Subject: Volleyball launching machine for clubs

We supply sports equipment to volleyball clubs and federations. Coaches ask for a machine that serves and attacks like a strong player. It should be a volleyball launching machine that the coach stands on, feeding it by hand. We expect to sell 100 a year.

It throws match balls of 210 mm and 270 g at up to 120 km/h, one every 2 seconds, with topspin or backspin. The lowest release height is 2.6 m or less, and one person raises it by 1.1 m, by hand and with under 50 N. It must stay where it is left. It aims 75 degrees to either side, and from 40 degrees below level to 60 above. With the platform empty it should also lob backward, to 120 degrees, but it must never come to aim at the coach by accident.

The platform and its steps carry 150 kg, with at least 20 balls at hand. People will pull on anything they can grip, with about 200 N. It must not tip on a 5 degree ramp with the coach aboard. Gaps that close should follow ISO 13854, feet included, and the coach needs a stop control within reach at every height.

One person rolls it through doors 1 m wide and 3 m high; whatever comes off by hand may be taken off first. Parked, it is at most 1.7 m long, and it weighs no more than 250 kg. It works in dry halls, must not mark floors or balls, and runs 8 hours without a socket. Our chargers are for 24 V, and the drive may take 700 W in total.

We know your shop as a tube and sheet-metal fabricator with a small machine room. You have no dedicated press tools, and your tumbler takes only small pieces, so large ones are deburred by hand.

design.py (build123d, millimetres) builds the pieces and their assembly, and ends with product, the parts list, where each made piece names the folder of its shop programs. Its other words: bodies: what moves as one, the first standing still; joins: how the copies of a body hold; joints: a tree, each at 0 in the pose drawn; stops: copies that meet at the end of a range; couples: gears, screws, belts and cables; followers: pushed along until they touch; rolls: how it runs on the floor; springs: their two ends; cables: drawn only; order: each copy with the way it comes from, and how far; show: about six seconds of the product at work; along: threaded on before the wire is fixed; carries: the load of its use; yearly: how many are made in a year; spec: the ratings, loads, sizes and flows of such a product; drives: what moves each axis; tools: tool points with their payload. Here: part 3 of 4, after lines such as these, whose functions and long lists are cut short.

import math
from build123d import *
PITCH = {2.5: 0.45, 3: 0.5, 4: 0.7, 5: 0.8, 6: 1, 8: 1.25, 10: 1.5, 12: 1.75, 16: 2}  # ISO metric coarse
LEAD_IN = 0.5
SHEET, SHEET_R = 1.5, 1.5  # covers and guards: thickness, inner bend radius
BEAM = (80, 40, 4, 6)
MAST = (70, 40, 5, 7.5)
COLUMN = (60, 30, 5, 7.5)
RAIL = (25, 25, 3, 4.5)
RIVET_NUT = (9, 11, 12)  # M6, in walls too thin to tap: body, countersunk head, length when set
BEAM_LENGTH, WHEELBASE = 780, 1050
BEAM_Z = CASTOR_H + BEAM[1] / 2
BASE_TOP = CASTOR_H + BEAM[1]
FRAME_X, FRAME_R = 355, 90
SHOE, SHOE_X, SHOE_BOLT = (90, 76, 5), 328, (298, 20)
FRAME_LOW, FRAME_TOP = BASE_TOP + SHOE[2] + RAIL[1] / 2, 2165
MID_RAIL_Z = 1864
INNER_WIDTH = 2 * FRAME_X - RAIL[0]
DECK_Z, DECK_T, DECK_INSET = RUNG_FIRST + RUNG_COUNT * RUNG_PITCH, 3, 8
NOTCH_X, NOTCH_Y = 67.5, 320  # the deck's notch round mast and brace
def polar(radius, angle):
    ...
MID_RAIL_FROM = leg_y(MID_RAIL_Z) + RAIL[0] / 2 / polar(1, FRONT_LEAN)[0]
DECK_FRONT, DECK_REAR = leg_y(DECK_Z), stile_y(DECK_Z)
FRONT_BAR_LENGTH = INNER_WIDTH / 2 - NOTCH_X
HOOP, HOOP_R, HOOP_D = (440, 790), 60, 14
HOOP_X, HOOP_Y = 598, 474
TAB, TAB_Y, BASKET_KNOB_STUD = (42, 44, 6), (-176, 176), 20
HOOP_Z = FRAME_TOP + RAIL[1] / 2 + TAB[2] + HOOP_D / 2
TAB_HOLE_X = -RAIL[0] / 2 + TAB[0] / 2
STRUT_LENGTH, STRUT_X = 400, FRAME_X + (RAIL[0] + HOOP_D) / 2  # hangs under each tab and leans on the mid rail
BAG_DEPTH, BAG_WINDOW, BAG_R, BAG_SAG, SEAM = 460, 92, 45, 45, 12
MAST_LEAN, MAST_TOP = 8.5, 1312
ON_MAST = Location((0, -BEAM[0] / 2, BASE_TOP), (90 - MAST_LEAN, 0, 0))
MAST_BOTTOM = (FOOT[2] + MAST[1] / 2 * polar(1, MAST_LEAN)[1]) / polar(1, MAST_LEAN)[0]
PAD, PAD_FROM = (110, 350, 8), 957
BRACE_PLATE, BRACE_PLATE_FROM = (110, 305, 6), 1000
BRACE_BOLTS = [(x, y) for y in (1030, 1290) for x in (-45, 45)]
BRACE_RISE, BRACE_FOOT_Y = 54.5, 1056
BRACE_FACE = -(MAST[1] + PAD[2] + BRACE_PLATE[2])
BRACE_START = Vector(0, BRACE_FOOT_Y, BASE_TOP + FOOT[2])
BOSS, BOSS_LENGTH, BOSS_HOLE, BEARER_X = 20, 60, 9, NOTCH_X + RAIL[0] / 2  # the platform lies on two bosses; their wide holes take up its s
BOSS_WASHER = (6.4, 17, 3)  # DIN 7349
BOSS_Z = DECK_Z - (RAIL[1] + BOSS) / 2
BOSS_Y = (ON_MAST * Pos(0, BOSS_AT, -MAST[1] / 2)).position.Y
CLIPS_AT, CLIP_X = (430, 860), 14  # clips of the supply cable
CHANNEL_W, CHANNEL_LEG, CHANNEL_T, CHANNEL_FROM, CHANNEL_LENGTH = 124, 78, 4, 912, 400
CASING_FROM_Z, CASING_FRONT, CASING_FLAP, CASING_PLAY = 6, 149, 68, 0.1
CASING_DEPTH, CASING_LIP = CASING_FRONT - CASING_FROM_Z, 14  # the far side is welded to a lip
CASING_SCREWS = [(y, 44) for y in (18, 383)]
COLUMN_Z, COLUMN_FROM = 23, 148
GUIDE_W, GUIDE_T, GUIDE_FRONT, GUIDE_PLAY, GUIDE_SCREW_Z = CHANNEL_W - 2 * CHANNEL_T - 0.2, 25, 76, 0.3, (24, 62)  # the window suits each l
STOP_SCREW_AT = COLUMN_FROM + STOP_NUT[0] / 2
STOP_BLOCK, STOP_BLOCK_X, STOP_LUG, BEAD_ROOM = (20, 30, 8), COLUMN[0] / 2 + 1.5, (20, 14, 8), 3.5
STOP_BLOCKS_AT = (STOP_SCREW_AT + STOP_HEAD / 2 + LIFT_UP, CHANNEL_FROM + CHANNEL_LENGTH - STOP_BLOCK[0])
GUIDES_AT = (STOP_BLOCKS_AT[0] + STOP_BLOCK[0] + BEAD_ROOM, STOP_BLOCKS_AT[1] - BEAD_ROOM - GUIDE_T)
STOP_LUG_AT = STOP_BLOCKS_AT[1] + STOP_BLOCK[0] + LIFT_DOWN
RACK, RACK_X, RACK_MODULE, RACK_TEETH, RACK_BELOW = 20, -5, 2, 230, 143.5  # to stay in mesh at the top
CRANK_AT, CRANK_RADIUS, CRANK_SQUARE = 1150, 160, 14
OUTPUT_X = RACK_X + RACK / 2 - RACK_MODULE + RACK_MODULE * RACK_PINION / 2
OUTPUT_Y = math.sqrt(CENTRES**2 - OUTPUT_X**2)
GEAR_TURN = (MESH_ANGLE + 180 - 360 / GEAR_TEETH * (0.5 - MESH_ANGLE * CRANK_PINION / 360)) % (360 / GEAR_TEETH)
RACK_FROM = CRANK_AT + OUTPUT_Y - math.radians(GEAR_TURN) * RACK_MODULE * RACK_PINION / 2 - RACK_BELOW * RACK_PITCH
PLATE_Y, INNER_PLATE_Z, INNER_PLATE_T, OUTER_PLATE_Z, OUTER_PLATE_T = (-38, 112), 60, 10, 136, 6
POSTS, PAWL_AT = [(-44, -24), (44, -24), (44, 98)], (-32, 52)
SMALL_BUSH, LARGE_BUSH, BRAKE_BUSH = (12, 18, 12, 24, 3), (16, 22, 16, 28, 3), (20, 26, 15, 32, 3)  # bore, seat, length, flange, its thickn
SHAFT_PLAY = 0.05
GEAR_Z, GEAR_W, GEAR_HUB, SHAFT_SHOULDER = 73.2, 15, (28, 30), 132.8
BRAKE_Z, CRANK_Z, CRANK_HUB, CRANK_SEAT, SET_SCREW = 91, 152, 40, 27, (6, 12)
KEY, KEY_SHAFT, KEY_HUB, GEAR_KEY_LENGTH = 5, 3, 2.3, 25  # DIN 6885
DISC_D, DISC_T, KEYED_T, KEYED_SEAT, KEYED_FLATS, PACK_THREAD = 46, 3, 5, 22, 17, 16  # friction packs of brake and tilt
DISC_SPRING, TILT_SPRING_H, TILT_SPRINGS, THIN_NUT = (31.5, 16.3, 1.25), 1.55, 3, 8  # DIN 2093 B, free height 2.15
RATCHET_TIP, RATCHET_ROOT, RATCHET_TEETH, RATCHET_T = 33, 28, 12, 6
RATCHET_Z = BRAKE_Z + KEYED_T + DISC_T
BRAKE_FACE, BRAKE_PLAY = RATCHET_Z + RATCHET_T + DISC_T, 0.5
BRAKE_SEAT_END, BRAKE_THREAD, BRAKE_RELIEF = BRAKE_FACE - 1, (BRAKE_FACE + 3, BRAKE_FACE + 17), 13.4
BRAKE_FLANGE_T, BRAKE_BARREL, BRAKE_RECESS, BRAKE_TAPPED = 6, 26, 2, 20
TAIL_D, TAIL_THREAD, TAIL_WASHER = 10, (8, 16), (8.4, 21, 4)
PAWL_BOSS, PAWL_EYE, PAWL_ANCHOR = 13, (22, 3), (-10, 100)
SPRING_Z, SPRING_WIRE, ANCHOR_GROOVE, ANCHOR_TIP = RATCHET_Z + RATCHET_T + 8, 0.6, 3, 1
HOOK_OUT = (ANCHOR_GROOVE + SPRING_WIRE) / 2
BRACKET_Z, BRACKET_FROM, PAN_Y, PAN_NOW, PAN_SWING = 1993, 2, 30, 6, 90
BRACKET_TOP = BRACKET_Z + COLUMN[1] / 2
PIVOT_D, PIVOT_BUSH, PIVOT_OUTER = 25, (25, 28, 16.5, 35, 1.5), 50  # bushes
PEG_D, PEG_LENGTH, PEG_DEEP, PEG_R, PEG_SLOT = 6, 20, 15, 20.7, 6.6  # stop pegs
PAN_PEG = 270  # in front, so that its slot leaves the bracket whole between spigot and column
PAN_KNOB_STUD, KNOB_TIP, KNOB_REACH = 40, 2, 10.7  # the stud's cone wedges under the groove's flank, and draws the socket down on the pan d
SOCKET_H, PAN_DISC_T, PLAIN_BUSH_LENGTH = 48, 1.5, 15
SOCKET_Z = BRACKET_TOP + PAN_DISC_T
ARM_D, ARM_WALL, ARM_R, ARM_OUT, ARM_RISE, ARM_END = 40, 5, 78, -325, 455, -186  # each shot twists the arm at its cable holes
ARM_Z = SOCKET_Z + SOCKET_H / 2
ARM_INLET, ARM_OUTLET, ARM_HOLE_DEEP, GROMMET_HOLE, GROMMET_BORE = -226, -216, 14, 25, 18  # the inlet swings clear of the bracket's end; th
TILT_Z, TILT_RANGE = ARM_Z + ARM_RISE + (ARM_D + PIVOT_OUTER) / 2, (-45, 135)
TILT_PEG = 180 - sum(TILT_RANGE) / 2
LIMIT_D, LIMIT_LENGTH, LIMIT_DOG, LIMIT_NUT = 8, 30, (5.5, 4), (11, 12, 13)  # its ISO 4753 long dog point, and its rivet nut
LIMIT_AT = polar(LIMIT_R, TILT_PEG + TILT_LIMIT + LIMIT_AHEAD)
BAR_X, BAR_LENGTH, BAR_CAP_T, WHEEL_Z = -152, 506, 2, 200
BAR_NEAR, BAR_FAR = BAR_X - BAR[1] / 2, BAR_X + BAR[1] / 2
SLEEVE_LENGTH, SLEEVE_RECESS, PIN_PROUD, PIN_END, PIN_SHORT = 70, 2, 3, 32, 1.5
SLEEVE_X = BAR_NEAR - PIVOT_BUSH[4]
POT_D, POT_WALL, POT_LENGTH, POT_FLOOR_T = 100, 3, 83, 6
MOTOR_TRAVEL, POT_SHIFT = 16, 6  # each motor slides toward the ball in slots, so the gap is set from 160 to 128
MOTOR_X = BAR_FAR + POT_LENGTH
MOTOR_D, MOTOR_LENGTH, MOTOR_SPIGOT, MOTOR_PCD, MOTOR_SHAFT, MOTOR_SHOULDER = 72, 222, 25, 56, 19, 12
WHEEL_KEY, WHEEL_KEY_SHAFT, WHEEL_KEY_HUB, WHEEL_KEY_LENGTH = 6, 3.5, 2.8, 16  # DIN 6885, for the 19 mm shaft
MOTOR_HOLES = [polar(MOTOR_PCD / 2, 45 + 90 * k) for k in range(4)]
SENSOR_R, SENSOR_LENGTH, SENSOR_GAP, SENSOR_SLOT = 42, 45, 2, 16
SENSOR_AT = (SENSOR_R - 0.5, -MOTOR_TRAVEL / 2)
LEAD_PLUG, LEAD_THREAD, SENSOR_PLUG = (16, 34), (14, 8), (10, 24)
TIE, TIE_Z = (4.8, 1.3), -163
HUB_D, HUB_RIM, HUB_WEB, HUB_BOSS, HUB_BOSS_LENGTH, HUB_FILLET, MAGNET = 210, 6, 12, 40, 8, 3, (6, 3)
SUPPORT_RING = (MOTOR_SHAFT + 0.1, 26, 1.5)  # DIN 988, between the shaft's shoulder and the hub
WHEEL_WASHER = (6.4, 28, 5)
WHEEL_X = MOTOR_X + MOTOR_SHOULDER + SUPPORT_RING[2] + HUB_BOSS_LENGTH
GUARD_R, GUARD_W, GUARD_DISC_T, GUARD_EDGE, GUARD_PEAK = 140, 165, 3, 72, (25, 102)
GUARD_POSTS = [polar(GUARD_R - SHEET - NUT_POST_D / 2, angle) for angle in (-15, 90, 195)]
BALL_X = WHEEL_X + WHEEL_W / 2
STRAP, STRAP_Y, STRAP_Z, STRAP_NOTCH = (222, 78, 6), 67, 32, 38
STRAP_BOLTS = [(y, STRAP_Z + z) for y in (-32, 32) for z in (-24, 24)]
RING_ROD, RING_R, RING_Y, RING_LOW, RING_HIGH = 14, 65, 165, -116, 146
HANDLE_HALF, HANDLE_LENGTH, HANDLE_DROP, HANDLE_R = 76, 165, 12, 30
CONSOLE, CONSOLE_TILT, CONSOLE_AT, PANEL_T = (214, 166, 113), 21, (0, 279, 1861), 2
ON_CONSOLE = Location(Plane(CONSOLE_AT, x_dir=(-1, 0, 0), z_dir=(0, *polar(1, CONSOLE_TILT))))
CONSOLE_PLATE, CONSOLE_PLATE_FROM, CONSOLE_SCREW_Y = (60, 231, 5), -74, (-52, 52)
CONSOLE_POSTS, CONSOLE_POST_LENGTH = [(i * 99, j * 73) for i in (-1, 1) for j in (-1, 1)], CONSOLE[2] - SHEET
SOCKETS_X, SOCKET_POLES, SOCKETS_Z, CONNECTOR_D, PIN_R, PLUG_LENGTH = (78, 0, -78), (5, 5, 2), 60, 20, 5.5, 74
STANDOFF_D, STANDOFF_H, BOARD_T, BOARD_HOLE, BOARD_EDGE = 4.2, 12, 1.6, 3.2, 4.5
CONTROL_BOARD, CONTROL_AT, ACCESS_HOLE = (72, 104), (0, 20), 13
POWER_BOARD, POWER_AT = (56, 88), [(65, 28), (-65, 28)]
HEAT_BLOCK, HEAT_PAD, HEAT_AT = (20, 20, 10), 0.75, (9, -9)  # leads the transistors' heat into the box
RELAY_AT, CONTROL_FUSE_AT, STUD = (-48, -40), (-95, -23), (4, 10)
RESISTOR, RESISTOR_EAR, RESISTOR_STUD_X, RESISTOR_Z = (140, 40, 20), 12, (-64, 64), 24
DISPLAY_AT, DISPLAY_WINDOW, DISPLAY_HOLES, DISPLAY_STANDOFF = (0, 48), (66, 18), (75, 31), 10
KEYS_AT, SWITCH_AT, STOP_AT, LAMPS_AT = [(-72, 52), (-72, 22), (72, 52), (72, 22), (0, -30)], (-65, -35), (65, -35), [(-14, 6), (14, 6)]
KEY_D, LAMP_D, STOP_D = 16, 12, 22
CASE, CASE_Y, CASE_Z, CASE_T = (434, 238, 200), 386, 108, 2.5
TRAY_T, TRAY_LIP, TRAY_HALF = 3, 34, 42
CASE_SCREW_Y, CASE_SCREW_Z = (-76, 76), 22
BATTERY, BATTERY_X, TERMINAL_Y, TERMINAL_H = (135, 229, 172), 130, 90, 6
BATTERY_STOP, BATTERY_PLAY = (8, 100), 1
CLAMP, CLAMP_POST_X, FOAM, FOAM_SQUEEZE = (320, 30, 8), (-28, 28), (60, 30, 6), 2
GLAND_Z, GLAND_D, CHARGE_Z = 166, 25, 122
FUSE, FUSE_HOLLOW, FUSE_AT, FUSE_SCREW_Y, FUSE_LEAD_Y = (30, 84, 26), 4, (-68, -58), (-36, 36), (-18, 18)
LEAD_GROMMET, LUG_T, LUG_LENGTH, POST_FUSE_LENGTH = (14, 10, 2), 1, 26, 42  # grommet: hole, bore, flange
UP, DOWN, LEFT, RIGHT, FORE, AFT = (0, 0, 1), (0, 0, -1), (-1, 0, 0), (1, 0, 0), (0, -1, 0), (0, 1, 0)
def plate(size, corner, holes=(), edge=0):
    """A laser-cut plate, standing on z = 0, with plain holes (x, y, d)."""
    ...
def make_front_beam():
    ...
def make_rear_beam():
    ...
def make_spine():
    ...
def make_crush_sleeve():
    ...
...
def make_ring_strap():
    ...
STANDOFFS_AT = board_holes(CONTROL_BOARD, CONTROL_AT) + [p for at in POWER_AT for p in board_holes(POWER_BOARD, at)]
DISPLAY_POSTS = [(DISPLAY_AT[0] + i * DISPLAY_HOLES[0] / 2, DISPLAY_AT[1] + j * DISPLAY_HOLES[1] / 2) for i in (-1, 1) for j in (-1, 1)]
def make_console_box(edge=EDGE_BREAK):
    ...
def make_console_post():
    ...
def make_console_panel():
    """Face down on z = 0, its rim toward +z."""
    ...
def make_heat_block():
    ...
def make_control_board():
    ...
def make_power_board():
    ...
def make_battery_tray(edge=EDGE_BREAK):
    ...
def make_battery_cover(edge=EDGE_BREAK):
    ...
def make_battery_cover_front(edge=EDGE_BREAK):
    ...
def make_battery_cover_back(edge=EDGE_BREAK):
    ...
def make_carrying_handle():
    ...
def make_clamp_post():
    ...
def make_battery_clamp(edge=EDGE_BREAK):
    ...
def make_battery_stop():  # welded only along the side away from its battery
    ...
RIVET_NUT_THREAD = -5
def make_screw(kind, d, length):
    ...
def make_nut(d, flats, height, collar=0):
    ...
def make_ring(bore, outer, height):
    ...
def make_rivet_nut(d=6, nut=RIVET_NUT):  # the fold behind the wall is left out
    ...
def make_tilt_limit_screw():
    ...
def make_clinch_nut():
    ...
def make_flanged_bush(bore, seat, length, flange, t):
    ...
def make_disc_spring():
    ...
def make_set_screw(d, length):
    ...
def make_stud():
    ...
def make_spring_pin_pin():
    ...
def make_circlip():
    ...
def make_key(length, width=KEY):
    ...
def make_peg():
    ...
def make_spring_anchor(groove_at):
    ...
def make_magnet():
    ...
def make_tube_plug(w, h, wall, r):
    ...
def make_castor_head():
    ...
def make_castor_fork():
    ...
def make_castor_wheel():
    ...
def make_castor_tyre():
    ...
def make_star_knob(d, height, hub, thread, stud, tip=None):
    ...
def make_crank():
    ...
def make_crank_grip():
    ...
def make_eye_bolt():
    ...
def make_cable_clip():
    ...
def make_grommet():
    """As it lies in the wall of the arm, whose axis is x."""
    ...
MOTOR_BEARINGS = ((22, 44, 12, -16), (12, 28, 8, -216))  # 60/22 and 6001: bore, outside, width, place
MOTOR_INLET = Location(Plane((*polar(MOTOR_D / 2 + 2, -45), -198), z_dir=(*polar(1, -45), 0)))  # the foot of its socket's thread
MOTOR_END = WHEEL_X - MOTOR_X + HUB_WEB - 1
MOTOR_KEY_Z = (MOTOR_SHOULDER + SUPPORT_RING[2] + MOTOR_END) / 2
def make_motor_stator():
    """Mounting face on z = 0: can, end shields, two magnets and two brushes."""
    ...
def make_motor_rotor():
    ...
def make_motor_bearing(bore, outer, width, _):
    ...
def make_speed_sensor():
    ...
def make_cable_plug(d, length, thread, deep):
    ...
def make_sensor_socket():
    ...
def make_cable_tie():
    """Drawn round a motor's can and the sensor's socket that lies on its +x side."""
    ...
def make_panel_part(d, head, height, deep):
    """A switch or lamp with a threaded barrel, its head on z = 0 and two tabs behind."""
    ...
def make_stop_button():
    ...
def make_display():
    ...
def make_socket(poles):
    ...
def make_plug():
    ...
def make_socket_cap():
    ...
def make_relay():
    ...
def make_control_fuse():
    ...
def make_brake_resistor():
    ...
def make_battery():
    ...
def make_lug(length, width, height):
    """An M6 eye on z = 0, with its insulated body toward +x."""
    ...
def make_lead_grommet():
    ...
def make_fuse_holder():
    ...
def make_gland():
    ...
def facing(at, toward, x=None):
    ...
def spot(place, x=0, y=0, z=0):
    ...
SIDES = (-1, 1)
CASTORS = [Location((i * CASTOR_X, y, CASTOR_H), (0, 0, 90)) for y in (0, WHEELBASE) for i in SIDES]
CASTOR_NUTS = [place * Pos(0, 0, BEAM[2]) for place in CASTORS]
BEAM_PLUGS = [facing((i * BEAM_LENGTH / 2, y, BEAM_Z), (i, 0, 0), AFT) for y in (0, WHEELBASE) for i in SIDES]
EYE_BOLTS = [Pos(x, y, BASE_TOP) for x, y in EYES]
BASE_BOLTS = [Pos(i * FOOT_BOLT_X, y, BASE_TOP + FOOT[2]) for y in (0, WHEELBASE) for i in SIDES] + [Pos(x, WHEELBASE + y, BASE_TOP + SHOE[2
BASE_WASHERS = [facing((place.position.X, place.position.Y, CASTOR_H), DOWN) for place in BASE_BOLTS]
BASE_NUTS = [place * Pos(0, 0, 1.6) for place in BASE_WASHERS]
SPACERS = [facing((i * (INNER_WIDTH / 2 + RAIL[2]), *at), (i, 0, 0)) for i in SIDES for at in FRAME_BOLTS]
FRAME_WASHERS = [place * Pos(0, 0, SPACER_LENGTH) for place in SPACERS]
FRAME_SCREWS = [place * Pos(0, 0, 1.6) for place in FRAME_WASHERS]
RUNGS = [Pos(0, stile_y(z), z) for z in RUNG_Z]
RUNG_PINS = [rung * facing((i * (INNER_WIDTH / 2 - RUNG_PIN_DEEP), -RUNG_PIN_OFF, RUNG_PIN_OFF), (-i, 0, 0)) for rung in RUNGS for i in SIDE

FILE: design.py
BEARER_WASHERS = [facing((i * BEARER_X, BOSS_Y, BOSS_Z - BOSS / 2), DOWN) for i in SIDES]
BEARER_SCREWS = [place * Pos(0, 0, BOSS_WASHER[2]) for place in BEARER_WASHERS]
BRACE_SCREWS = [ON_MAST * facing((x, y, BRACE_FACE), DOWN) for x, y in BRACE_BOLTS]
CABLE_CLIPS = [ON_MAST * facing((CLIP_X, at, -MAST[1]), DOWN, LEFT) for at in CLIPS_AT]
CLIP_SCREWS = [place * Pos(0, 0, 2.4) for place in CABLE_CLIPS]
BASKETS = [Pos(i * HOOP_X, HOOP_Y, HOOP_Z) for i in SIDES]
TABS = [Location((i * (FRAME_X + TAB_HOLE_X), HOOP_Y + y, FRAME_TOP + RAIL[1] / 2), (0, 0, 90 - 90 * i)) for i in SIDES for y in TAB_Y]
BASKET_KNOBS = [place * Pos(-TAB_HOLE_X, 0, TAB[2]) for place in TABS]

GUIDES = [ON_MAST * facing((0, at + GUIDE_T, 0), FORE, RIGHT) for at in GUIDES_AT]
CHANNEL_SCREWS = [ON_MAST * facing((i * CHANNEL_W / 2, y, z), (i, 0, 0)) for y, z in GUIDE_SCREWS + PLATE_SCREWS for i in SIDES]
CASING_SCREW_PLACES = [ON_MAST * facing((i * (CHANNEL_W / 2 + CASING_PLAY + SHEET), CHANNEL_FROM + y, z), (i, 0, 0)) for y, z in CASING_SCREWS for i in SIDES]
ON_RACK = ON_MAST * Pos(RACK_X, RACK_FROM, COLUMN_Z + (COLUMN[1] + RACK) / 2)
RACK_SCREW_PLACES = [ON_RACK * Pos(h["at"]) for h in RACK_HOLES]
ON_STOP_SCREW = ON_MAST * facing((-COLUMN[0] / 2, STOP_SCREW_AT, COLUMN_Z), LEFT, AFT)
STOP_BLOCKS = [ON_MAST * facing((i * STOP_BLOCK_X, at + STOP_BLOCK[0] / 2, CHANNEL_T + STOP_BLOCK[1] / 2), (i, 0, 0), AFT) for i, at in zip(SIDES, STOP_BLOCKS_AT)]
ON_CRANK = ON_MAST * Pos(0, CRANK_AT, 0)
ON_OUTPUT = ON_CRANK * Location((OUTPUT_X, OUTPUT_Y, 0), (0, 0, GEAR_TURN))
ON_PAWL = ON_CRANK * Pos(*PAWL_AT, 0)
INNER_PLATE_TOP = INNER_PLATE_Z + INNER_PLATE_T
SMALL_BUSHES = [ON_CRANK * Pos(0, 0, INNER_PLATE_TOP), ON_OUTPUT * facing((0, 0, OUTER_PLATE_Z), DOWN)]
POST_SCREWS = [ON_CRANK * facing((*at, z), toward) for z, toward in ((INNER_PLATE_Z, DOWN), (OUTER_PLATE_Z + OUTER_PLATE_T, UP)) for at in (*POSTS, PAWL_AT)]
CIRCLIPS = [ON_OUTPUT * Pos(0, 0, OUTPUT_GROOVE + 0.05)] + [ON_PAWL * Pos(0, 0, INNER_PLATE_TOP + z + 0.05) for z in PAWL_GROOVES]
BRAKE_DISCS = [ON_CRANK * Pos(0, 0, z) for z in (RATCHET_Z - DISC_T, RATCHET_Z + RATCHET_T)]
ON_SPRING = ON_PAWL * facing((PAWL_EYE[0], PAWL_EYE[1] - HOOK_OUT, SPRING_Z), AFT, RIGHT)

ON_PAN = Location((0, PAN_Y, 0), (0, 0, PAN_NOW))
ON_HEAD = ON_PAN * Pos(0, 0, TILT_Z)
ON_SOCKET = ON_PAN * Pos(0, 0, SOCKET_Z)

ON_PIN = ON_HEAD * facing((BAR_FAR + PIN_PROUD, 0, 0), LEFT, AFT)
ON_SLEEVE = ON_HEAD * facing((SLEEVE_X, 0, 0), LEFT, (0, *polar(1, TILT_PEG + 90)))
ON_LIMIT = ON_HEAD * facing((BAR_FAR, *LIMIT_AT), RIGHT)
TILT_PACK = ON_HEAD * facing((SLEEVE_X - SLEEVE_LENGTH, 0, 0), LEFT, AFT)
PIVOT_BUSHES = [ON_SOCKET * Pos(0, 0, SOCKET_H), ON_SLEEVE * Rot(180, 0, 0), ON_SLEEVE * Pos(0, 0, SLEEVE_LENGTH - SLEEVE_RECESS)]
PEGS = [ON_SOCKET * facing((*polar(PEG_R, PAN_PEG), PEG_DEEP), DOWN), ON_SLEEVE * facing((0, PEG_R, PEG_DEEP), DOWN)]
PAN_KNOB = ON_SOCKET * facing((0, -KNOB_REACH - PAN_KNOB_STUD, SOCKET_H / 2), FORE)
GROMMETS = [ON_PAN * facing((ARM_INLET, 0, ARM_Z), DOWN, RIGHT), ON_PAN * facing((ARM_OUTLET, 0, ARM_Z + ARM_RISE), AFT, RIGHT)]
# The springs alternate: the first stands with its rim on the washer, and the last turns its bore to the nut.
PACK_SPRINGS = [TILT_PACK * Location((0, 0, DISC_T + KEYED_T + (k + k % 2) * TILT_SPRING_H), (180 * (k % 2), 0, 0)) for k in range(TILT_SPRINGS)]
PACK_NUTS = [TILT_PACK * Pos(0, 0, DISC_T + KEYED_T + TILT_SPRINGS * TILT_SPRING_H + k * THIN_NUT) for k in range(2)]
MOTORS = [ON_HEAD * facing((MOTOR_X, 0, k * WHEEL_Z), RIGHT, (0, k, 0)) for k in (1, -1)]
STATORS = [MOTORS[0], MOTORS[1] * Rot(0, 0, -90)]
POTS = [place * Location((0, -POT_SHIFT, -POT_LENGTH), (0, 0, -90 * n)) for n, place in enumerate(MOTORS)]
LEAD_PLUGS = [place * MOTOR_INLET for place in STATORS]
TIES = [ON_HEAD * facing((MOTOR_X + TIE_Z, 0, k * WHEEL_Z), LEFT, AFT) for k in (1, -1)]
SENSOR_SOCKETS = [place * Pos((MOTOR_D + SENSOR_PLUG[0]) / 2, 0, 7) for place in TIES]
WHEELS = [place * Pos(0, 0, WHEEL_X - MOTOR_X) for place in MOTORS]
GUARDS = [place * Pos(0, 0, POT_FLOOR_T + GUARD_DISC_T) for place in MOTORS]
MOTOR_SCREWS = [place * Pos(*at) for place in GUARDS for at in MOTOR_HOLES]
LID_SCREWS = [place * Pos(*at, GUARD_W + SHEET) for place in GUARDS for at in GUARD_POSTS]
WHEEL_SCREWS = [place * Pos(0, 0, HUB_WEB + WHEEL_WASHER[2]) for place in WHEELS]
STRAP_SCREWS = [ON_HEAD * facing((BAR_FAR + STRAP[2], *at), RIGHT) for at in STRAP_BOLTS]

ON_PANEL = ON_CONSOLE * Pos(0, 0, CONSOLE[2] + PANEL_T)
BOARD_TOP = STANDOFF_H + BOARD_T
STANDOFFS = [ON_CONSOLE * Pos(*at) for at in STANDOFFS_AT]
BOARD_SCREWS = [ON_CONSOLE * Pos(*at, BOARD_TOP) for at in STANDOFFS_AT]
DISPLAY_STANDOFFS = [ON_PANEL * facing((*at, 0), DOWN) for at in DISPLAY_POSTS]
DISPLAY_SCREWS = [place * Pos(0, 0, DISPLAY_STANDOFF + 1.6) for place in DISPLAY_STANDOFFS]
SOCKETS = [ON_CONSOLE * facing((x, -CONSOLE[1] / 2, SOCKETS_Z), FORE, RIGHT) for x in SOCKETS_X]
PANEL_SCREWS = [ON_PANEL * Pos(*at) for at in CONSOLE_POSTS]
CORNER_SCREWS = [ON_CONSOLE * facing((*at, 0), DOWN) for at in CONSOLE_POSTS]
CONSOLE_SCREWS = [ON_CONSOLE * Pos(0, y, SHEET) for y in CONSOLE_SCREW_Y]
HEAT_BLOCKS = [ON_CONSOLE * Pos(*at, SHEET + HEAT_BLOCK[2] / 2) * Pos(*HEAT_AT) for at in POWER_AT]
ON_RELAY = ON_CONSOLE * Location((*RELAY_AT, SHEET), (0, 0, -90))
ON_CONTROL_FUSE = ON_CONSOLE * Pos(*CONTROL_FUSE_AT, SHEET)
ON_RESISTOR = ON_CONSOLE * facing((0, SHEET - CONSOLE[1] / 2, RESISTOR_Z), AFT, RIGHT)
STUDS = [ON_RESISTOR * Pos(x, 0, -SHEET) for x in RESISTOR_STUD_X] + [ON_CONTROL_FUSE * Pos(0, 0, -SHEET)]
STUD_NUTS = [place * Pos(0, 0, SHEET + grip) for place, grip in zip(STUDS, (SHEET, SHEET, 2))]
behind_panel = lambda at: ON_PANEL * facing((*at, -PANEL_T), DOWN)

ON_CASE = Pos(0, CASE_Y, CASE_Z)
BATTERY_TOP = TRAY_T + BATTERY[2]
CASE_SCREWS = [ON_CASE * facing((i * CASE[0] / 2, y, CASE_SCREW_Z), (i, 0, 0)) for i in SIDES for y in CASE_SCREW_Y]
ON_FUSE = ON_CASE * Pos(*FUSE_AT, CASE[2])
ON_GLAND = ON_CASE * facing((0, -CASE[1] / 2, GLAND_Z), FORE)
ON_CHARGE = ON_CASE * facing((0, CASE[1] / 2, CHARGE_Z), AFT, LEFT)
ON_CLAMP = ON_CASE * Pos(0, 0, BATTERY_TOP + FOAM[2] - FOAM_SQUEEZE)
BATTERY_STOPS = [ON_CASE * Pos(i * BATTERY_X + k * ((BATTERY[0] + BATTERY_STOP[0]) / 2 + BATTERY_PLAY), 0, TRAY_T + BATTERY_STOP[0] / 2) for i in SIDES for k in SIDES]
TERMINALS = [ON_CASE * Location((i * BATTERY_X, j * TERMINAL_Y, BATTERY_TOP + TERMINAL_H), (0, 0, 90 + 90 * i)) for j in SIDES for i in SIDES]  # plus, minus, and the link's two
SCREW_POSTS = [place * Pos(*at, GUARD_W) for place in GUARDS for at in GUARD_POSTS]
RIVET_NUTS = EYE_BOLTS + [place * Pos(0, 0, -grip) for places, grip in ((BASKET_KNOBS, TAB[2]), (STRAP_SCREWS, STRAP[2]), (BEARER_WASHERS, BOSS)) for place in places]
CLINCH_NUTS = [place * facing((0, 0, -grip), DOWN) for places, grip in ((CONSOLE_SCREWS, SHEET + CONSOLE_PLATE[2]), (CASE_SCREWS, CASE_T + TRAY_T)) for place in places]


def copies(places, part):
    return [place * part for place in places]


if __name__ == "__main__":
    assembly = Compound(children=[
        Pos(0, 0, BEAM_Z) * make_front_beam(),  # Front beam-1
        Pos(0, WHEELBASE, BEAM_Z) * make_rear_beam(),  # Rear beam-1
        Pos(0, BEAM[0] / 2, BEAM_Z) * make_spine(),  # Spine-1
        *copies([place * Pos(0, 0, -BEAM[1]) for place in BASE_WASHERS], make_crush_sleeve()),  # Crush sleeve
        *copies(BEAM_PLUGS, make_tube_plug(*BEAM)),  # Beam plug
        *copies(CASTORS, make_castor_head()),  # Castor head
        *copies(CASTORS, make_castor_fork()),  # Castor fork
        *copies(CASTORS, make_castor_wheel()),  # Castor wheel
        *copies(CASTORS, make_castor_tyre()),  # Castor tyre
        *copies(CASTOR_NUTS, make_nut(12, 18, 10.8, 14.4)),  # Castor nut
        *copies(RIVET_NUTS, make_rivet_nut()),  # Rivet nut
        *copies(EYE_BOLTS, make_eye_bolt()),  # Eye bolt
        *copies([Pos(0, y, BASE_TOP) for y in (0, WHEELBASE)], make_foot_plate()),  # Foot plate
        *copies(BASE_BOLTS, make_screw("ISO4017", 8, 60)),  # Base bolt
        *copies(BASE_WASHERS, make_ring(8.4, 16, 1.6)),  # Base washer
        *copies(BASE_NUTS, make_nut(8, 13, 6.8, 9.2)),  # Base nut
        Pos(-FRAME_X, 0, 0) * make_left_side_frame(),  # Left side frame-1
        Pos(FRAME_X, 0, 0) * make_right_side_frame(),  # Right side frame-1
        *copies([Location((i * SHOE_X, WHEELBASE, BASE_TOP), (0, 0, 90 - 90 * i)) for i in SIDES], make_frame_shoe()),  # Frame shoe
        *copies([Pos(i * FRAME_X, MID_RAIL_FROM, MID_RAIL_Z) for i in SIDES], make_mid_rail()),  # Mid rail
        *copies(RUNGS, make_rung()),  # Rung
        *copies(RUNG_PINS, make_spring_pin_pin()),  # Rung pin
        *copies(SPACERS, make_frame_spacer()),  # Frame spacer
        *copies(FRAME_WASHERS, make_ring(8.4, 16, 1.6)),  # Frame washer
        *copies(FRAME_SCREWS, make_screw("ISO7380", 8, 45)),  # Frame screw
        Pos(0, DECK_REAR, DECK_Z) * make_deck_rear_bar(),  # Deck rear bar-1
        *copies([Location((i * (NOTCH_X + FRONT_BAR_LENGTH / 2), DECK_FRONT, DECK_Z), (0, 0, 90 - 90 * i)) for i in SIDES], make_deck_front_bar()),  # Deck front bar
        *copies([Pos(i * (INNER_WIDTH - RAIL[0]) / 2, DECK_FRONT + RAIL[0] / 2, DECK_Z) for i in SIDES], make_deck_side_rail()),  # Deck side rail
        *copies([Pos(i * BEARER_X, DECK_FRONT + RAIL[0] / 2, DECK_Z) for i in SIDES], make_deck_bearer()),  # Deck bearer
        Pos(0, DECK_FRONT - RAIL[0] / 2 + DECK_INSET, DECK_Z + RAIL[1] / 2) * make_deck(),  # Deck-1
        *copies(BEARER_WASHERS, make_ring(*BOSS_WASHER)),  # Bearer washer
        *copies(BEARER_SCREWS, make_screw("ISO4762", 6, 35)),  # Bearer screw
        *copies(BASKETS, make_basket_hoop()),  # Basket hoop
        *copies(TABS, make_hoop_tab()),  # Hoop tab
        *copies([Pos(i * STRUT_X, HOOP_Y + y, FRAME_TOP + RAIL[1] / 2) for i in SIDES for y in TAB_Y], make_hoop_strut()),  # Hoop strut
        *copies(BASKET_KNOBS, make_star_knob(25, 26, 10, 6, BASKET_KNOB_STUD)),  # Basket knob
        *copies([basket * Location((i * HOOP[0] / 2, 0, 0), (0, 0, -90 * i)) for basket, i in zip(BASKETS, SIDES)], make_bag_outer_panel()),  # Bag outer panel
        BASKETS[0] * Location((HOOP[0] / 2, 0, 0), (0, 0, -90)) * make_bag_inner_panel(),  # Bag inner panel-1
        BASKETS[1] * Location((-HOOP[0] / 2, 0, 0), (0, 0, 90)) * make_bag_inner_panel(),  # Bag inner panel-2
        *copies([basket * Location((0, j * HOOP[1] / 2, 0), (0, 0, 90 - 90 * j)) for basket in BASKETS for j in SIDES], make_bag_end_panel()),  # Bag end panel
        *copies([basket * Pos(0, 0, -BAG_DEPTH) for basket in BASKETS], make_bag_floor()),  # Bag floor
        ON_MAST * Pos(0, MAST_BOTTOM, -MAST[1] / 2) * make_mast(),  # Mast-1
        ON_MAST * facing((0, MAST_TOP, -MAST[1] / 2), AFT, RIGHT) * make_tube_plug(*MAST),  # Mast plug-1
        ON_MAST * Pos(0, PAD_FROM + PAD[1] / 2, -MAST[1] - PAD[2]) * make_mast_pad(),  # Mast pad-1
        *copies([Location((i * MAST[0] / 2, BOSS_Y, BOSS_Z), (0, 0, 90 - 90 * i)) for i in SIDES], make_platform_boss()),  # Platform boss
        Location(BRACE_START, (180 - BRACE_RISE, 0, 0)) * make_brace(),  # Brace-1
        ON_MAST * Pos(0, BRACE_PLATE_FROM + BRACE_PLATE[1] / 2, BRACE_FACE) * make_brace_plate(),  # Brace plate-1
        *copies(BRACE_SCREWS, make_screw("ISO4762", 8, 16)),  # Brace screw
        *copies(CABLE_CLIPS, make_cable_clip()),  # Cable clip
        *copies(CLIP_SCREWS, make_screw("ISO7380", 4, 8)),  # Clip screw
        ON_MAST * Pos(0, CHANNEL_FROM, 0) * make_lift_channel(),  # Lift channel-1
        *copies(STOP_BLOCKS, make_stop_block()),  # Stop block
        *copies(GUIDES, make_column_guide()),  # Column guide
        *copies(CHANNEL_SCREWS, make_screw("ISO10642", 5, 16)),  # Channel screw
        ON_MAST * Location((0, CHANNEL_FROM + CHANNEL_LENGTH / 2, CASING_FRONT), (0, 180, 0)) * make_crank_casing(),  # Crank casing-1
        ON_MAST * facing((CHANNEL_W / 2 + CASING_PLAY + SHEET, CHANNEL_FROM + CHANNEL_LENGTH / 2, (CASING_FROM_Z + CASING_FRONT - CASING_LIP) / 2), LEFT, UP) * make_casing_side(),  # Casing side-1
        *copies(CASING_SCREW_PLACES, make_screw("ISO7380", 4, 6)),  # Casing screw
        ON_CRANK * Pos(0, 0, INNER_PLATE_Z) * make_inner_gear_plate(),  # Inner gear plate-1
        ON_CRANK * Pos(0, 0, OUTER_PLATE_Z) * make_outer_gear_plate(),  # Outer gear plate-1
        *copies([ON_CRANK * Pos(*at, INNER_PLATE_TOP) for at in POSTS], make_gear_post()),  # Gear post
        ON_PAWL * Pos(0, 0, INNER_PLATE_TOP) * make_pawl_post(),  # Pawl post-1
        *copies(POST_SCREWS, make_screw("ISO7380", 8, 16)),  # Post screw
        *copies(SMALL_BUSHES, make_flanged_bush(*SMALL_BUSH)),  # Small shaft bush
        ON_OUTPUT * facing((0, 0, INNER_PLATE_Z), DOWN) * make_flanged_bush(*LARGE_BUSH),  # Large shaft bush-1
        ON_CRANK * facing((0, 0, OUTER_PLATE_Z), DOWN) * make_flanged_bush(*BRAKE_BUSH),  # Brake hub bush-1
        ON_OUTPUT * make_rack_pinion_shaft(),  # Rack pinion shaft-1
        ON_OUTPUT * Pos(0, 0, GEAR_Z) * make_lift_gear(),  # Lift gear-1
        ON_OUTPUT * facing((GEAR_BORE / 2 - KEY_SHAFT, 0, GEAR_KEY_Z), RIGHT, UP) * make_key(GEAR_KEY_LENGTH),  # Gear key-1
        *copies(CIRCLIPS, make_circlip()),  # Circlip
        ON_CRANK * make_crank_shaft(),  # Crank shaft-1
        ON_CRANK * make_brake_hub(),  # Brake hub-1
        *copies([ON_CRANK * Pos(0, 0, BRAKE_Z), TILT_PACK * Pos(0, 0, DISC_T)], make_keyed_washer()),  # Keyed washer
        *copies([*BRAKE_DISCS, TILT_PACK], make_friction_disc()),  # Friction disc
        ON_CRANK * Pos(0, 0, RATCHET_Z) * make_ratchet(),  # Ratchet-1
        *copies(PACK_SPRINGS, make_disc_spring()),  # Tilt spring
        *copies(PACK_NUTS, make_nut(PACK_THREAD, 24, THIN_NUT)),  # Pack nut
        ON_PAWL * Pos(0, 0, RATCHET_Z) * make_pawl(),  # Pawl-1
        ON_SPRING * make_pawl_spring(),  # Pawl spring-1
        ON_CRANK * facing((*PAWL_ANCHOR, OUTER_PLATE_Z), DOWN) * make_spring_anchor(OUTER_PLATE_Z - SPRING_Z),  # Long spring anchor-1
        ON_PAWL * Pos(*PAWL_EYE, RATCHET_Z + RATCHET_T) * make_spring_anchor(SPRING_Z - RATCHET_Z - RATCHET_T),  # Short spring anchor-1
        ON_CRANK * Pos(0, 0, CRANK_Z) * make_crank(),  # Crank-1
        ON_CRANK * Pos(0, -CRANK_RADIUS, CRANK_Z + 46.3) * make_crank_grip(),  # Crank grip-1
        ON_CRANK * facing((0, (CRANK_SQUARE - SHAFT_PLAY) / 2 + SET_SCREW[1], CRANK_Z + CRANK_SEAT / 2), AFT) * make_set_screw(*SET_SCREW),  # Crank screw-1
        ON_CRANK * Pos(0, 0, TAIL_END) * make_ring(*TAIL_WASHER),  # Crank washer-1
        ON_CRANK * Pos(0, 0, TAIL_END + TAIL_WASHER[2]) * make_nut(8, 13, 6.8, 9.2),  # Crank nut-1
        ON_MAST * Pos(0, COLUMN_FROM, COLUMN_Z) * make_column(),  # Column-1
        ON_RACK * make_rack(),  # Rack-1
        *copies(RACK_SCREW_PLACES, make_screw("ISO10642", 5, 25)),  # Rack screw
        ON_STOP_SCREW * make_screw("ISO4762", 8, 16),  # Stop screw-1
        ON_STOP_SCREW * facing((0, 0, -COLUMN[2]), DOWN, RIGHT) * make_stop_nut(),  # Stop nut-1
        ON_MAST * facing((COLUMN[0] / 2, STOP_LUG_AT + STOP_LUG[0] / 2, COLUMN_Z), RIGHT, AFT) * make_stop_lug(),  # Stop lug-1
        Pos(0, BRACKET_FROM, BRACKET_Z) * make_top_bracket(),  # Top bracket-1
        facing((0, BRACKET_FROM, BRACKET_Z), FORE, RIGHT) * make_tube_plug(*COLUMN),  # Bracket plug-1
        Pos(0, PAN_Y, BRACKET_TOP) * make_pan_spigot(),  # Pan spigot-1
        ON_CONSOLE * Pos(0, CONSOLE_PLATE_FROM + CONSOLE_PLATE[1] / 2, -CONSOLE_PLATE[2]) * make_console_plate(),  # Console plate-1
        ON_SOCKET * make_pan_socket(),  # Pan socket-1
        ON_PAN * Pos(0, 0, ARM_Z) * make_arm(),  # Arm-1
        ON_PAN * facing((ARM_END, 0, ARM_Z + ARM_RISE), RIGHT) * make_arm_cap(),  # Arm cap-1
        ON_SLEEVE * make_tilt_sleeve(),  # Tilt sleeve-1
        *copies(PIVOT_BUSHES, make_flanged_bush(*PIVOT_BUSH)),  # Pivot bush
        ON_SOCKET * Pos(0, 0, LEAD_IN) * make_ring(*PIVOT_BUSH[:2], PLAIN_BUSH_LENGTH),  # Plain bush-1
        ON_SOCKET * Pos(0, 0, -PAN_DISC_T) * make_pan_disc(),  # Pan disc-1
        *copies(PEGS, make_peg()),  # Stop peg
        *copies(GROMMETS, make_grommet()),  # Grommet
        PAN_KNOB * make_star_knob(40, 26, 14, 8, PAN_KNOB_STUD, KNOB_TIP),  # Pan knob-1
        ON_HEAD * Pos(BAR_X, 0, 0) * make_head_bar(),  # Head bar-1
        *copies([ON_HEAD * facing((BAR_X, 0, k * BAR_LENGTH / 2), (0, 0, k), RIGHT) for k in SIDES], make_bar_cap()),  # Bar cap
        ON_PIN * make_tilt_pin(),  # Tilt pin-1
        ON_LIMIT * make_rivet_nut(LIMIT_D, LIMIT_NUT),  # Tilt limit nut-1
        ON_LIMIT * make_tilt_limit_screw(),  # Tilt limit screw-1
        *copies(POTS, make_motor_pot()),  # Motor pot
        *copies(MOTORS, make_pot_floor()),  # Pot floor
        *copies(STATORS, make_motor_stator()),  # Motor stator
        *copies(MOTORS, make_motor_rotor()),  # Motor rotor
        *copies([place * Pos(0, 0, MOTOR_BEARINGS[0][3]) for place in MOTORS], make_motor_bearing(*MOTOR_BEARINGS[0])),  # Motor front bearing
        *copies([place * Pos(0, 0, MOTOR_BEARINGS[1][3]) for place in MOTORS], make_motor_bearing(*MOTOR_BEARINGS[1])),  # Motor rear bearing
        *copies(MOTOR_SCREWS, make_screw("ISO7380", 6, 16)),  # Motor screw
        *copies([place * Pos(0, 0, -GUARD_DISC_T) for place in GUARDS], make_guard_disc()),  # Guard disc
        *copies(GUARDS, make_guard_band()),  # Guard band
        *copies([place * Pos(0, 0, GUARD_W) for place in GUARDS], make_guard_lid()),  # Guard lid
        *copies(SCREW_POSTS, make_screw_post()),  # Screw post
        *copies(LID_SCREWS, make_screw("ISO7380", 5, 10)),  # Lid screw
        *copies([place * Pos(0, 0, MOTOR_SHOULDER) for place in MOTORS], make_ring(*SUPPORT_RING)),  # Support ring
        *copies(WHEELS, make_wheel_hub()),  # Wheel hub
        *copies(WHEELS, make_tread()),  # Tread
        *copies([place * Pos(*at) for place in WHEELS for at in MAGNETS_AT], make_magnet()),  # Magnet
        *copies([place * facing((MOTOR_SHAFT / 2 - WHEEL_KEY_SHAFT, 0, MOTOR_KEY_Z), RIGHT, UP) for place in MOTORS], make_key(WHEEL_KEY_LENGTH, WHEEL_KEY)),  # Wheel key
        *copies([place * Pos(0, 0, HUB_WEB) for place in WHEELS], make_ring(*WHEEL_WASHER)),  # Wheel washer
        *copies(WHEEL_SCREWS, make_screw("ISO4762", 6, 20)),  # Wheel screw
        *copies([place * Pos(*SENSOR_AT, -SENSOR_GAP) for place in WHEELS], make_speed_sensor()),  # Speed sensor
        *copies([place * Pos(*SENSOR_AT, POT_FLOOR_T) for place in MOTORS], make_nut(8, 13, 4)),  # Sensor nut
        *copies(SENSOR_SOCKETS, make_sensor_socket()),  # Sensor socket
        *copies(SENSOR_SOCKETS, make_cable_plug(*SENSOR_PLUG, 8, 6.5)),  # Sensor plug
        *copies(LEAD_PLUGS, make_cable_plug(*LEAD_PLUG, *LEAD_THREAD)),  # Motor lead plug
        TIES[0] * make_cable_tie(),  # White cable tie-1
        TIES[1] * make_cable_tie(),  # Black cable tie-1
        ON_HEAD * facing((BAR_FAR, STRAP_Y, STRAP_Z), RIGHT, AFT) * make_ring_strap(),  # Ring strap-1
        ON_HEAD * facing((BALL_X, RING_Y, 0), AFT, RIGHT) * make_ball_ring(),  # Ball ring-1

        ON_HEAD * Location((BALL_X, RING_Y, RING_LOW), (-HANDLE_DROP, 0, 0)) * Pos(0, RING_ROD / 2, 0) * make_aiming_handle(),  # Aiming handle-1
        *copies(STRAP_SCREWS, make_screw("ISO7380", 6, 20)),  # Strap screw
        ON_CONSOLE * make_console_box(),  # Console box-1
        *copies([ON_CONSOLE * Pos(*at, CONSOLE[2]) for at in CONSOLE_POSTS], make_console_post()),  # Console post
        *copies(CORNER_SCREWS, make_screw("ISO7380", 5, 10)),  # Corner screw
        ON_PANEL * Rot(0, 180, 0) * make_console_panel(),  # Console panel-1
        *copies(PANEL_SCREWS, make_screw("ISO7380", 5, 10)),  # Panel screw
        *copies(CLINCH_NUTS, make_clinch_nut()),  # Clinch nut
        *copies(CONSOLE_SCREWS, make_screw("ISO4762", 6, 12)),  # Console screw
        *copies(STANDOFFS, make_ring(3, STANDOFF_D, STANDOFF_H)),  # Board standoff
        *copies(BOARD_SCREWS, make_screw("ISO4762", 3, 8)),  # Board screw
        ON_CONSOLE * Pos(*CONTROL_AT, STANDOFF_H) * make_control_board(),  # Control board-1
        *copies([ON_CONSOLE * Pos(*at, STANDOFF_H) for at in POWER_AT], make_power_board()),  # Power board
        *copies(HEAT_BLOCKS, make_heat_block()),  # Heat block
        *copies([place * Pos(0, 0, HEAT_BLOCK[2] / 2) for place in HEAT_BLOCKS], plate((*HEAT_BLOCK[:2], HEAT_PAD), 0.5)),  # Thermal pad
        ON_RESISTOR * make_brake_resistor(),  # Brake resistor-1
        ON_CONTROL_FUSE * make_control_fuse(),  # Control fuse-1
        *copies(STUDS, make_stud()),  # Flush stud
        *copies(STUD_NUTS, make_nut(4, 7, 3.2)),  # Stud nut
        ON_RELAY * make_relay(),  # Relay-1
        ON_CONSOLE * facing((*RELAY_AT, 0), DOWN) * make_screw("ISO7380", 5, 10),  # Relay screw-1
        ON_CONSOLE * Pos(*RELAY_AT, SHEET + 2) * make_nut(5, 8, 4.7),  # Relay nut-1
        *copies(SOCKETS[:2], make_socket(SOCKET_POLES[0])),  # Motor socket
        SOCKETS[2] * make_socket(SOCKET_POLES[2]),  # Supply socket-1
        ON_CHARGE * make_socket(2),  # Charge socket-1
        ON_CHARGE * Pos(0, 0, 2.5) * make_socket_cap(),  # Socket cap-1
        *copies([place * facing((0, 0, -wall), DOWN) for place, wall in zip([*SOCKETS, ON_CHARGE], [SHEET] * 3 + [CASE_T])], make_nut(CONNECTOR_D, 24, 3)),  # Socket nut
        *copies([place * Pos(0, 0, 2.5) for place in SOCKETS[:2]], make_plug()),  # Motor plug
        SOCKETS[2] * Pos(0, 0, 2.5) * make_plug(),  # Supply plug-1
        *copies(DISPLAY_STANDOFFS, make_ring(2.5, STANDOFF_D, DISPLAY_STANDOFF)),  # Display standoff
        ON_PANEL * Pos(*DISPLAY_AT, -DISPLAY_STANDOFF - 1.6) * make_display(),  # Display-1
        *copies(DISPLAY_SCREWS, make_screw("ISO4762", 2.5, 6)),  # Display screw
        *copies([ON_PANEL * Pos(*at) for at in KEYS_AT], make_panel_part(KEY_D, 18, 5, 26)),  # Key button
        ON_PANEL * Pos(*SWITCH_AT) * make_panel_part(KEY_D, 18, 3, 26),  # Main switch-1
        *copies([behind_panel(at) for at in (*KEYS_AT, SWITCH_AT)], make_nut(KEY_D, 18, 3)),  # Button nut
        ON_PANEL * Pos(*LAMPS_AT[0]) * make_panel_part(LAMP_D, 15, 4, 22),  # Red lamp-1
        ON_PANEL * Pos(*LAMPS_AT[1]) * make_panel_part(LAMP_D, 15, 4, 22),  # Green lamp-1
        *copies([behind_panel(at) for at in LAMPS_AT], make_nut(LAMP_D, 14, 3)),  # Lamp nut
        ON_PANEL * Pos(*STOP_AT) * make_stop_button(),  # Stop button-1
        behind_panel(STOP_AT) * make_nut(STOP_D, 26, 6),  # Stop button nut-1
        ON_CASE * make_battery_tray(),  # Battery tray-1
        ON_CASE * make_battery_cover(),  # Battery cover-1
        ON_CASE * facing((0, CASE_T - CASE[1] / 2, 0), FORE, RIGHT) * make_battery_cover_front(),  # Battery cover front-1
        ON_CASE * facing((0, CASE[1] / 2 - CASE_T, 0), AFT, LEFT) * make_battery_cover_back(),  # Battery cover back-1
        ON_CASE * Pos(0, 0, CASE[2]) * make_carrying_handle(),  # Carrying handle-1
        *copies(CASE_SCREWS, make_screw("ISO7380", 6, 12)),  # Case screw
        *copies([ON_CASE * Pos(i * BATTERY_X, 0, TRAY_T) for i in SIDES], make_battery()),  # Battery
        *copies(BATTERY_STOPS, make_battery_stop()),  # Battery stop
        *copies([ON_CLAMP * Pos(x, 0) for x in CLAMP_POST_X], make_clamp_post()),  # Clamp post
        ON_CLAMP * make_battery_clamp(),  # Battery clamp-1
        *copies([ON_CLAMP * Pos(i * BATTERY_X, 0, -FOAM[2]) for i in SIDES], plate(FOAM, 1)),  # Foam pad
        *copies([ON_CLAMP * Pos(x, 0, CLAMP[2]) for x in CLAMP_POST_X], make_screw("ISO4762", 5, 16)),  # Clamp screw
        TERMINALS[0] * make_lug(POST_FUSE_LENGTH, 14, 9),  # Post fuse-1
        *copies(TERMINALS[1:], make_lug(LUG_LENGTH, 7, 7)),  # Battery lug
        *copies([place * Pos(0, 0, LUG_T) for place in TERMINALS], make_screw("ISO4017", 6, 10)),  # Terminal screw
        *copies([ON_FUSE * Pos(0, y) for y in FUSE_LEAD_Y], make_lead_grommet()),  # Lead grommet
        ON_FUSE * make_fuse_holder(),  # Fuse holder-1
        *copies([ON_FUSE * Pos(0, y, 4) for y in FUSE_SCREW_Y], make_screw("ISO7380", 4, 12)),  # Fuse screw
        *copies([ON_FUSE * facing((0, y, -CASE_T), DOWN) for y in FUSE_SCREW_Y], make_nut(4, 7, 3.2)),  # Fuse nut
        ON_GLAND * make_gland(),  # Cable gland-1
        ON_GLAND * facing((0, 0, -CASE_T), DOWN) * make_nut(GLAND_D, 32, 6),  # Gland nut-1
    ])

# ---------------------------------------------------------------- product

RED, GREY, BLACK, ZINC, CLOTH_RED = "#a81e26 paint", "#d5d8dc paint", "black plastic", "zinc steel", "#f8402c fabric"
S235, S355, DC01, C45 = "mild steel S235", "structural steel S355", "steel DC01", "steel C45"
CRMO = "alloy steel 42CrMo4"  # bought quenched and tempered


def made(names, material, finish, **more):
    return {name: {"folder": name.lower().replace(" ", "_"), "material": material, "finish": finish, **more} for name in names.split(", ")}


def unit(name, finish, material, grams, **more):
    return {"bought": name, "finish": finish, "material": material, "grams": grams, **more}


def thread(male, d, start, end, pitch=None, at=(0, 0)):
    return {"male": male, "d": d, "pitch": pitch or PITCH[d], "from": [*at, start], "to": [*at, end]}


def thread_on(place, male, d, start, end, pitch=None):
    return {**thread(male, d, start, end, pitch), "from": spot(place, z=start), "to": spot(place, z=end)}


def each(name, *numbers):
    return [f"{name}-{n}" for n in numbers]


def span(name, first, last):
    return each(name, *range(first, last + 1))


CASTOR = "apparatus castor 125 x 32, grey tyre, stem M12 x 25, total lock, 100 kg rolling, 200 kg standing"
MOTOR = "permanent-magnet DC motor 24 V 350 W 3700 rpm, 72 x 222, face-mounted, keyed shaft 19, keyed socket M14 x 1"
CRANK = "crank handle 160 mm, steel hub with square 14, tapped M6, revolving grip"
PANEL_THREADS = [thread(True, CONNECTOR_D, 0, -12, 1), thread(True, CONNECTOR_D, 2, 12, 1)]

pieces = {
    **made("Front beam, Rear beam, Spine, Left side frame, Right side frame, Mid rail, Rung, Deck side rail, Deck bearer, Deck, Basket hoop, Hoop tab, Hoop strut", S355, RED),
    **made("Mast, Brace, Stop block, Column, Stop nut, Stop lug, Top bracket, Console plate, Pan spigot, Ball ring, Aiming handle, Ring strap", S355, RED),
    **made("Crush sleeve, Frame spacer, Foot plate, Frame shoe, Deck rear bar, Deck front bar, Mast pad, Platform boss, Brace plate, Lift channel", S235, RED),
    **made("Guard disc, Screw post, Carrying handle, Battery tray, Battery stop, Clamp post", S235, RED),
    **made("Guard band, Guard lid, Console box, Battery cover, Battery cover front, Battery cover back", DC01, RED),
    **made("Pan socket, Tilt sleeve, Head bar, Arm", S355, GREY),
    **made("Arm cap, Bar cap, Tilt pin, Motor pot, Pot floor", S235, GREY),
    **made("Crank casing, Casing side", DC01, GREY),
    **made("Inner gear plate, Outer gear plate, Gear post, Pawl post, Keyed washer, Console post, Battery clamp", S235, ZINC),
    **made("Rack pinion shaft, Lift gear", CRMO, "steel"),
    **made("Crank shaft", CRMO, "steel", threads=[thread(True, PACK_THREAD, *BRAKE_THREAD), thread(True, TAIL_THREAD[0], TAIL_END + 2, TAIL_END + TAIL_THREAD[1])]),
    **made("Brake hub", C45, "steel", threads=[thread(False, PACK_THREAD, BRAKE_FACE + BRAKE_RECESS, BRAKE_FACE + BRAKE_TAPPED)]),
    **made("Ratchet, Pawl", C45, "steel"),
    **made("Bag outer panel, Bag inner panel, Bag end panel, Bag floor", "fabric", CLOTH_RED),  # coated polyester
    **made("Column guide", "acetal (POM)", BLACK),
    **made("Friction disc, Pan disc", "phenolic laminate", BLACK),  # woven brake lining in phenolic resin, run dry
    **made("Pawl spring", "spring steel", "steel"),
    **made("Wheel hub", "aluminium A356", "aluminium"),
    **made("Tread", "rubber NR", "#b9a888 rubber"),
    **made("Console panel", "aluminium 5052-H32", RED),
    **made("Heat block", "aluminium 6063-T6", "aluminium"),
    **made("Control board, Power board", "FR4", "green plastic"),
    "Rack": unit("spur rack module 2, 20 x 20, steel C45, cut to length and cross-drilled for M5", "steel", C45, 4010),
    "Rung pin": unit("slotted spring pin ISO 8752 4 x 16, heavy duty, 11.24 kN", "blackened steel", "spring steel", 0.9),
    "Bearer washer": unit("heavy washer DIN 7349, 6.4 x 17 x 3", ZINC, "steel", 4.6),
    "Beam plug": unit("ribbed tube plug 80 x 40", BLACK, "LDPE", 18),
    "Mast plug": unit("ribbed tube plug 70 x 40", BLACK, "LDPE", 16),
    "Bracket plug": unit("ribbed tube plug 60 x 30", BLACK, "LDPE", 11),
    "Castor head": unit(CASTOR, ZINC, "steel", 82, threads=[thread(True, 12, 0, 25)]),
    "Castor fork": unit(CASTOR, ZINC, "steel", 250),
    "Castor wheel": unit(CASTOR, "#9a9da1 plastic", "PP", 200),
    "Castor tyre": unit(CASTOR, "#45474b rubber", "rubber", 160),
    "Eye bolt": unit("eye bolt M6, 75 kg, steel C15E, zinc-plated", ZINC, "steel", 45, threads=[thread(True, 6, 0, -13)]),
    "Rivet nut": unit("blind rivet nut M6, countersunk head, knurled, sheet 1.5-4.5, steel", ZINC, "steel", 3.4, threads=[thread(False, 6, RIVET_NUT_THREAD, -RIVET_NUT[2])]),
    "Basket knob": unit("star knob 25 with long steel hub, M6x20 stud 8.8", BLACK, "steel", 18, threads=[thread(True, 6, 0, -BASKET_KNOB_STUD)]),  # plastic grip
    "Pan knob": unit("star knob 40, M8x40 stud with cone point, DIN 6336", BLACK, "PA6", 37, threads=[thread(True, 8, 0, -PAN_KNOB_STUD)]),  # steel stud
    "Cable clip": unit("nylon P-clip 10 mm", BLACK, "PA6", 1),
    "Small shaft bush": unit("flanged sintered bush 12 x 18 x 12, flange 24 x 3", "bronze", "sintered bronze", 15),
    "Large shaft bush": unit("flanged sintered bush 16 x 22 x 16, flange 28 x 3", "bronze", "sintered bronze", 23.6),
    "Brake hub bush": unit("flanged sintered bush 20 x 26 x 15, flange 32 x 3", "bronze", "sintered bronze", 27),
    "Plain bush": unit("plain sleeve bush 25 x 28 x 15, plastic", "dark grey plastic", "acetal (POM)", 2.7),
    "Pivot bush": unit("flanged plain bush 25 x 28 x 16.5, flange 35, plastic", "dark grey plastic", "acetal (POM)", 3.7),
    "Gear key": unit("parallel key DIN6885 A 5 x 5 x 25, steel C45", "steel", C45, 4.7),
    "Wheel key": unit("parallel key DIN6885 A 6 x 6 x 16, steel C45", "steel", C45, 4.2),
    "Support ring": unit("support ring DIN 988 SS, 19 x 26 x 1.5, hardened", "steel", "spring steel", 2.9),
    "Stop peg": unit("hardened dowel pin 6 m6 x 20, steel, ISO 8734", "steel", "hardened steel, 60 HRC", 4.4),
    "Tilt limit nut": unit("blind rivet nut M8, small countersunk head, knurled, sheet 1.5-4.5, steel", ZINC, "steel", 5.3, threads=[thread(False, LIMIT_D, RIVET_NUT_THREAD, -LIMIT_NUT[2])]),
    "Tilt limit screw": unit("socket cap screw M8x30, 10.9, with long dog point 5.5 x 4 to ISO 4753 and nylon thread lock patch", ZINC, "steel", 16,
                             threads=[thread(True, LIMIT_D, 0, LIMIT_DOG[1] - LIMIT_LENGTH)]),
    "Circlip": unit("shaft circlip DIN 471 16 x 1, groove 15.2 x 1.1", "blackened steel", "spring steel", 0.8, flexible=True),
    "Tilt spring": unit("disc spring 31.5 x 16.3 x 1.25, free height 2.15, fitted 1.55, 1750 N", "blackened steel", "spring steel", 5.6),
    "Long spring anchor": unit("grooved post for tension springs, 5 x 26, M4", ZINC, "steel", 5, threads=[thread(True, 4, 0, -5.5)]),
    "Short spring anchor": unit("grooved post for tension springs, 5 x 10, M4", ZINC, "steel", 2.5, threads=[thread(True, 4, 0, -5.5)]),
    "Crank": unit(CRANK, BLACK, "PA6-GF30", 230, threads=[thread_on(facing((0, 0, CRANK_SEAT / 2), AFT), False, SET_SCREW[0], CRANK_SQUARE / 2, 21)]),
    "Crank grip": unit(CRANK, BLACK, "PA6", 35),
    "Crank washer": unit("heavy washer DIN 7349, 8.4 x 21 x 4", ZINC, "steel", 9.1),
    "Wheel washer": unit("shaft end washer 6.4 x 28 x 5", ZINC, "steel", 23),
    "Grommet": unit("slit rubber grommet for a 25 mm hole, bore 18", "black rubber", "rubber EPDM", 3),
    "Lead grommet": unit("rubber grommet for a 14 mm hole, 14 x 10, 2.5 mm panel", "black rubber", "rubber EPDM", 1.2, flexible=True),
    "Motor stator": unit(MOTOR, "#d9dbdd paint", "steel", 2000, threads=[thread(False, 6, 0, -12, at=at) for at in MOTOR_HOLES] + [thread_on(MOTOR_INLET, True, LEAD_THREAD[0], 0, LEAD_THREAD[1], 1)]),
    "Motor rotor": unit(MOTOR, "steel", "steel", 1350, threads=[thread(False, 6, MOTOR_END, MOTOR_END - 18)]),
    "Motor front bearing": unit(MOTOR, "steel", "steel", 74),
    "Motor rear bearing": unit(MOTOR, "steel", "steel", 22),
    "Speed sensor": unit("Hall speed sensor M8 x 1 x 45, 5 to 24 V, NPN", "nickel", "brass", 14, threads=[thread(True, 8, 0, -SENSOR_LENGTH, 1)]),
    "Sensor socket": unit("moulded cable connector M8 x 1 with pins, 3 poles, keyed", "#c9cbcd plastic", "TPU", 4, threads=[thread(True, 8, 0, 6, 1)]),
    "Sensor plug": unit("moulded cable connector M8 x 1 with sockets, 3 poles, keyed", "#c9cbcd plastic", "TPU", 4, threads=[thread(False, 8, 0, 6.5, 1)]),
    "Motor lead plug": unit("moulded motor plug M14 x 1, 16 x 34, keyed, 2 poles, 35 A", BLACK, "TPU", 11, threads=[thread(False, LEAD_THREAD[0], 0, LEAD_THREAD[1], 1)]),
    "White cable tie": unit("cable tie 4.8 x 300, nylon, 220 N, natural", "#dcdcd8 plastic", "PA6", 2, flexible=True),
    "Black cable tie": unit("cable tie 4.8 x 300, nylon, 220 N, black", BLACK, "PA6", 2, flexible=True),
    "Relay": unit("power relay 24 V, changeover contact 80 A make, 60 A break, with bracket", BLACK, "PA6", 42),
    "Brake resistor": unit("aluminium-cased braking resistor 0.27 ohm 80 W, 800 W for 5 s, 140 x 40 x 20, with leads", "aluminium", "aluminium", 200),
    "Control fuse": unit("blade fuse holder with bracket and 3 A fuse", BLACK, "PA6", 12),
    "Thermal pad": unit("self-adhesive insulating thermal pad 20 x 20 x 0.75, 3 W/m K", "grey rubber", "silicone", 0.8),
    "Motor socket": unit("circular connector M20 x 1, panel socket, 5 poles, 2 x 40 A", "nickel", "zinc", 24, threads=PANEL_THREADS),
    "Supply socket": unit("circular connector M20 x 1, panel inlet with pins, 2 poles, 40 A", "nickel", "zinc", 24, threads=PANEL_THREADS),
    "Charge socket": unit("circular connector M20 x 1, panel socket with shrouded contacts, 2 poles, 40 A", "nickel", "zinc", 24, threads=PANEL_THREADS),
    "Socket cap": unit("screw cap for a circular connector M20 x 1", BLACK, "PA6", 4, threads=[thread(False, CONNECTOR_D, 0, 9.5, 1)]),
    "Socket nut": unit("panel nut M20 x 1", "nickel", "brass", 4, threads=[thread(False, CONNECTOR_D, 0, 3, 1)]),
    "Motor plug": unit("circular connector M20 x 1, keyed plug with cable clamp, 5 poles, 2 x 40 A", "#c9cbcd plastic", "PA6", 36, threads=[thread(False, CONNECTOR_D, 0, 9.5, 1)]),
    "Supply plug": unit("circular connector M20 x 1, keyed plug with cable clamp and shrouded contacts, 2 poles, 40 A", "#c9cbcd plastic", "PA6", 36, threads=[thread(False, CONNECTOR_D, 0, 9.5, 1)]),
    "Display": unit("backlit LCD, 2 lines of 16 characters, board 80 x 36, 5 V", "#24384c plastic", "FR4", 32),
    "Key button": unit("sealed push button M16 x 1, momentary, 1 NO, 3 A", "nickel", "brass", 14, threads=[thread(True, KEY_D, 0, -20, 1)]),
    "Main switch": unit("sealed push switch M16 x 1, latching, 1 NO, 3 A", "nickel", "brass", 14, threads=[thread(True, KEY_D, 0, -20, 1)]),
    "Button nut": unit("panel nut M16 x 1", "nickel", "brass", 2, threads=[thread(False, KEY_D, 0, 3, 1)]),
    "Red lamp": unit("pilot lamp 12 mm, LED, 24 V, red", "red plastic", "PC", 6, threads=[thread(True, LAMP_D, 0, -16, 0.75)]),
    "Green lamp": unit("pilot lamp 12 mm, LED, 24 V, green", "green plastic", "PC", 6, threads=[thread(True, LAMP_D, 0, -16, 0.75)]),
    "Lamp nut": unit("panel nut M12 x 0.75", "nickel", "brass", 1.5, threads=[thread(False, LAMP_D, 0, 3, 0.75)]),
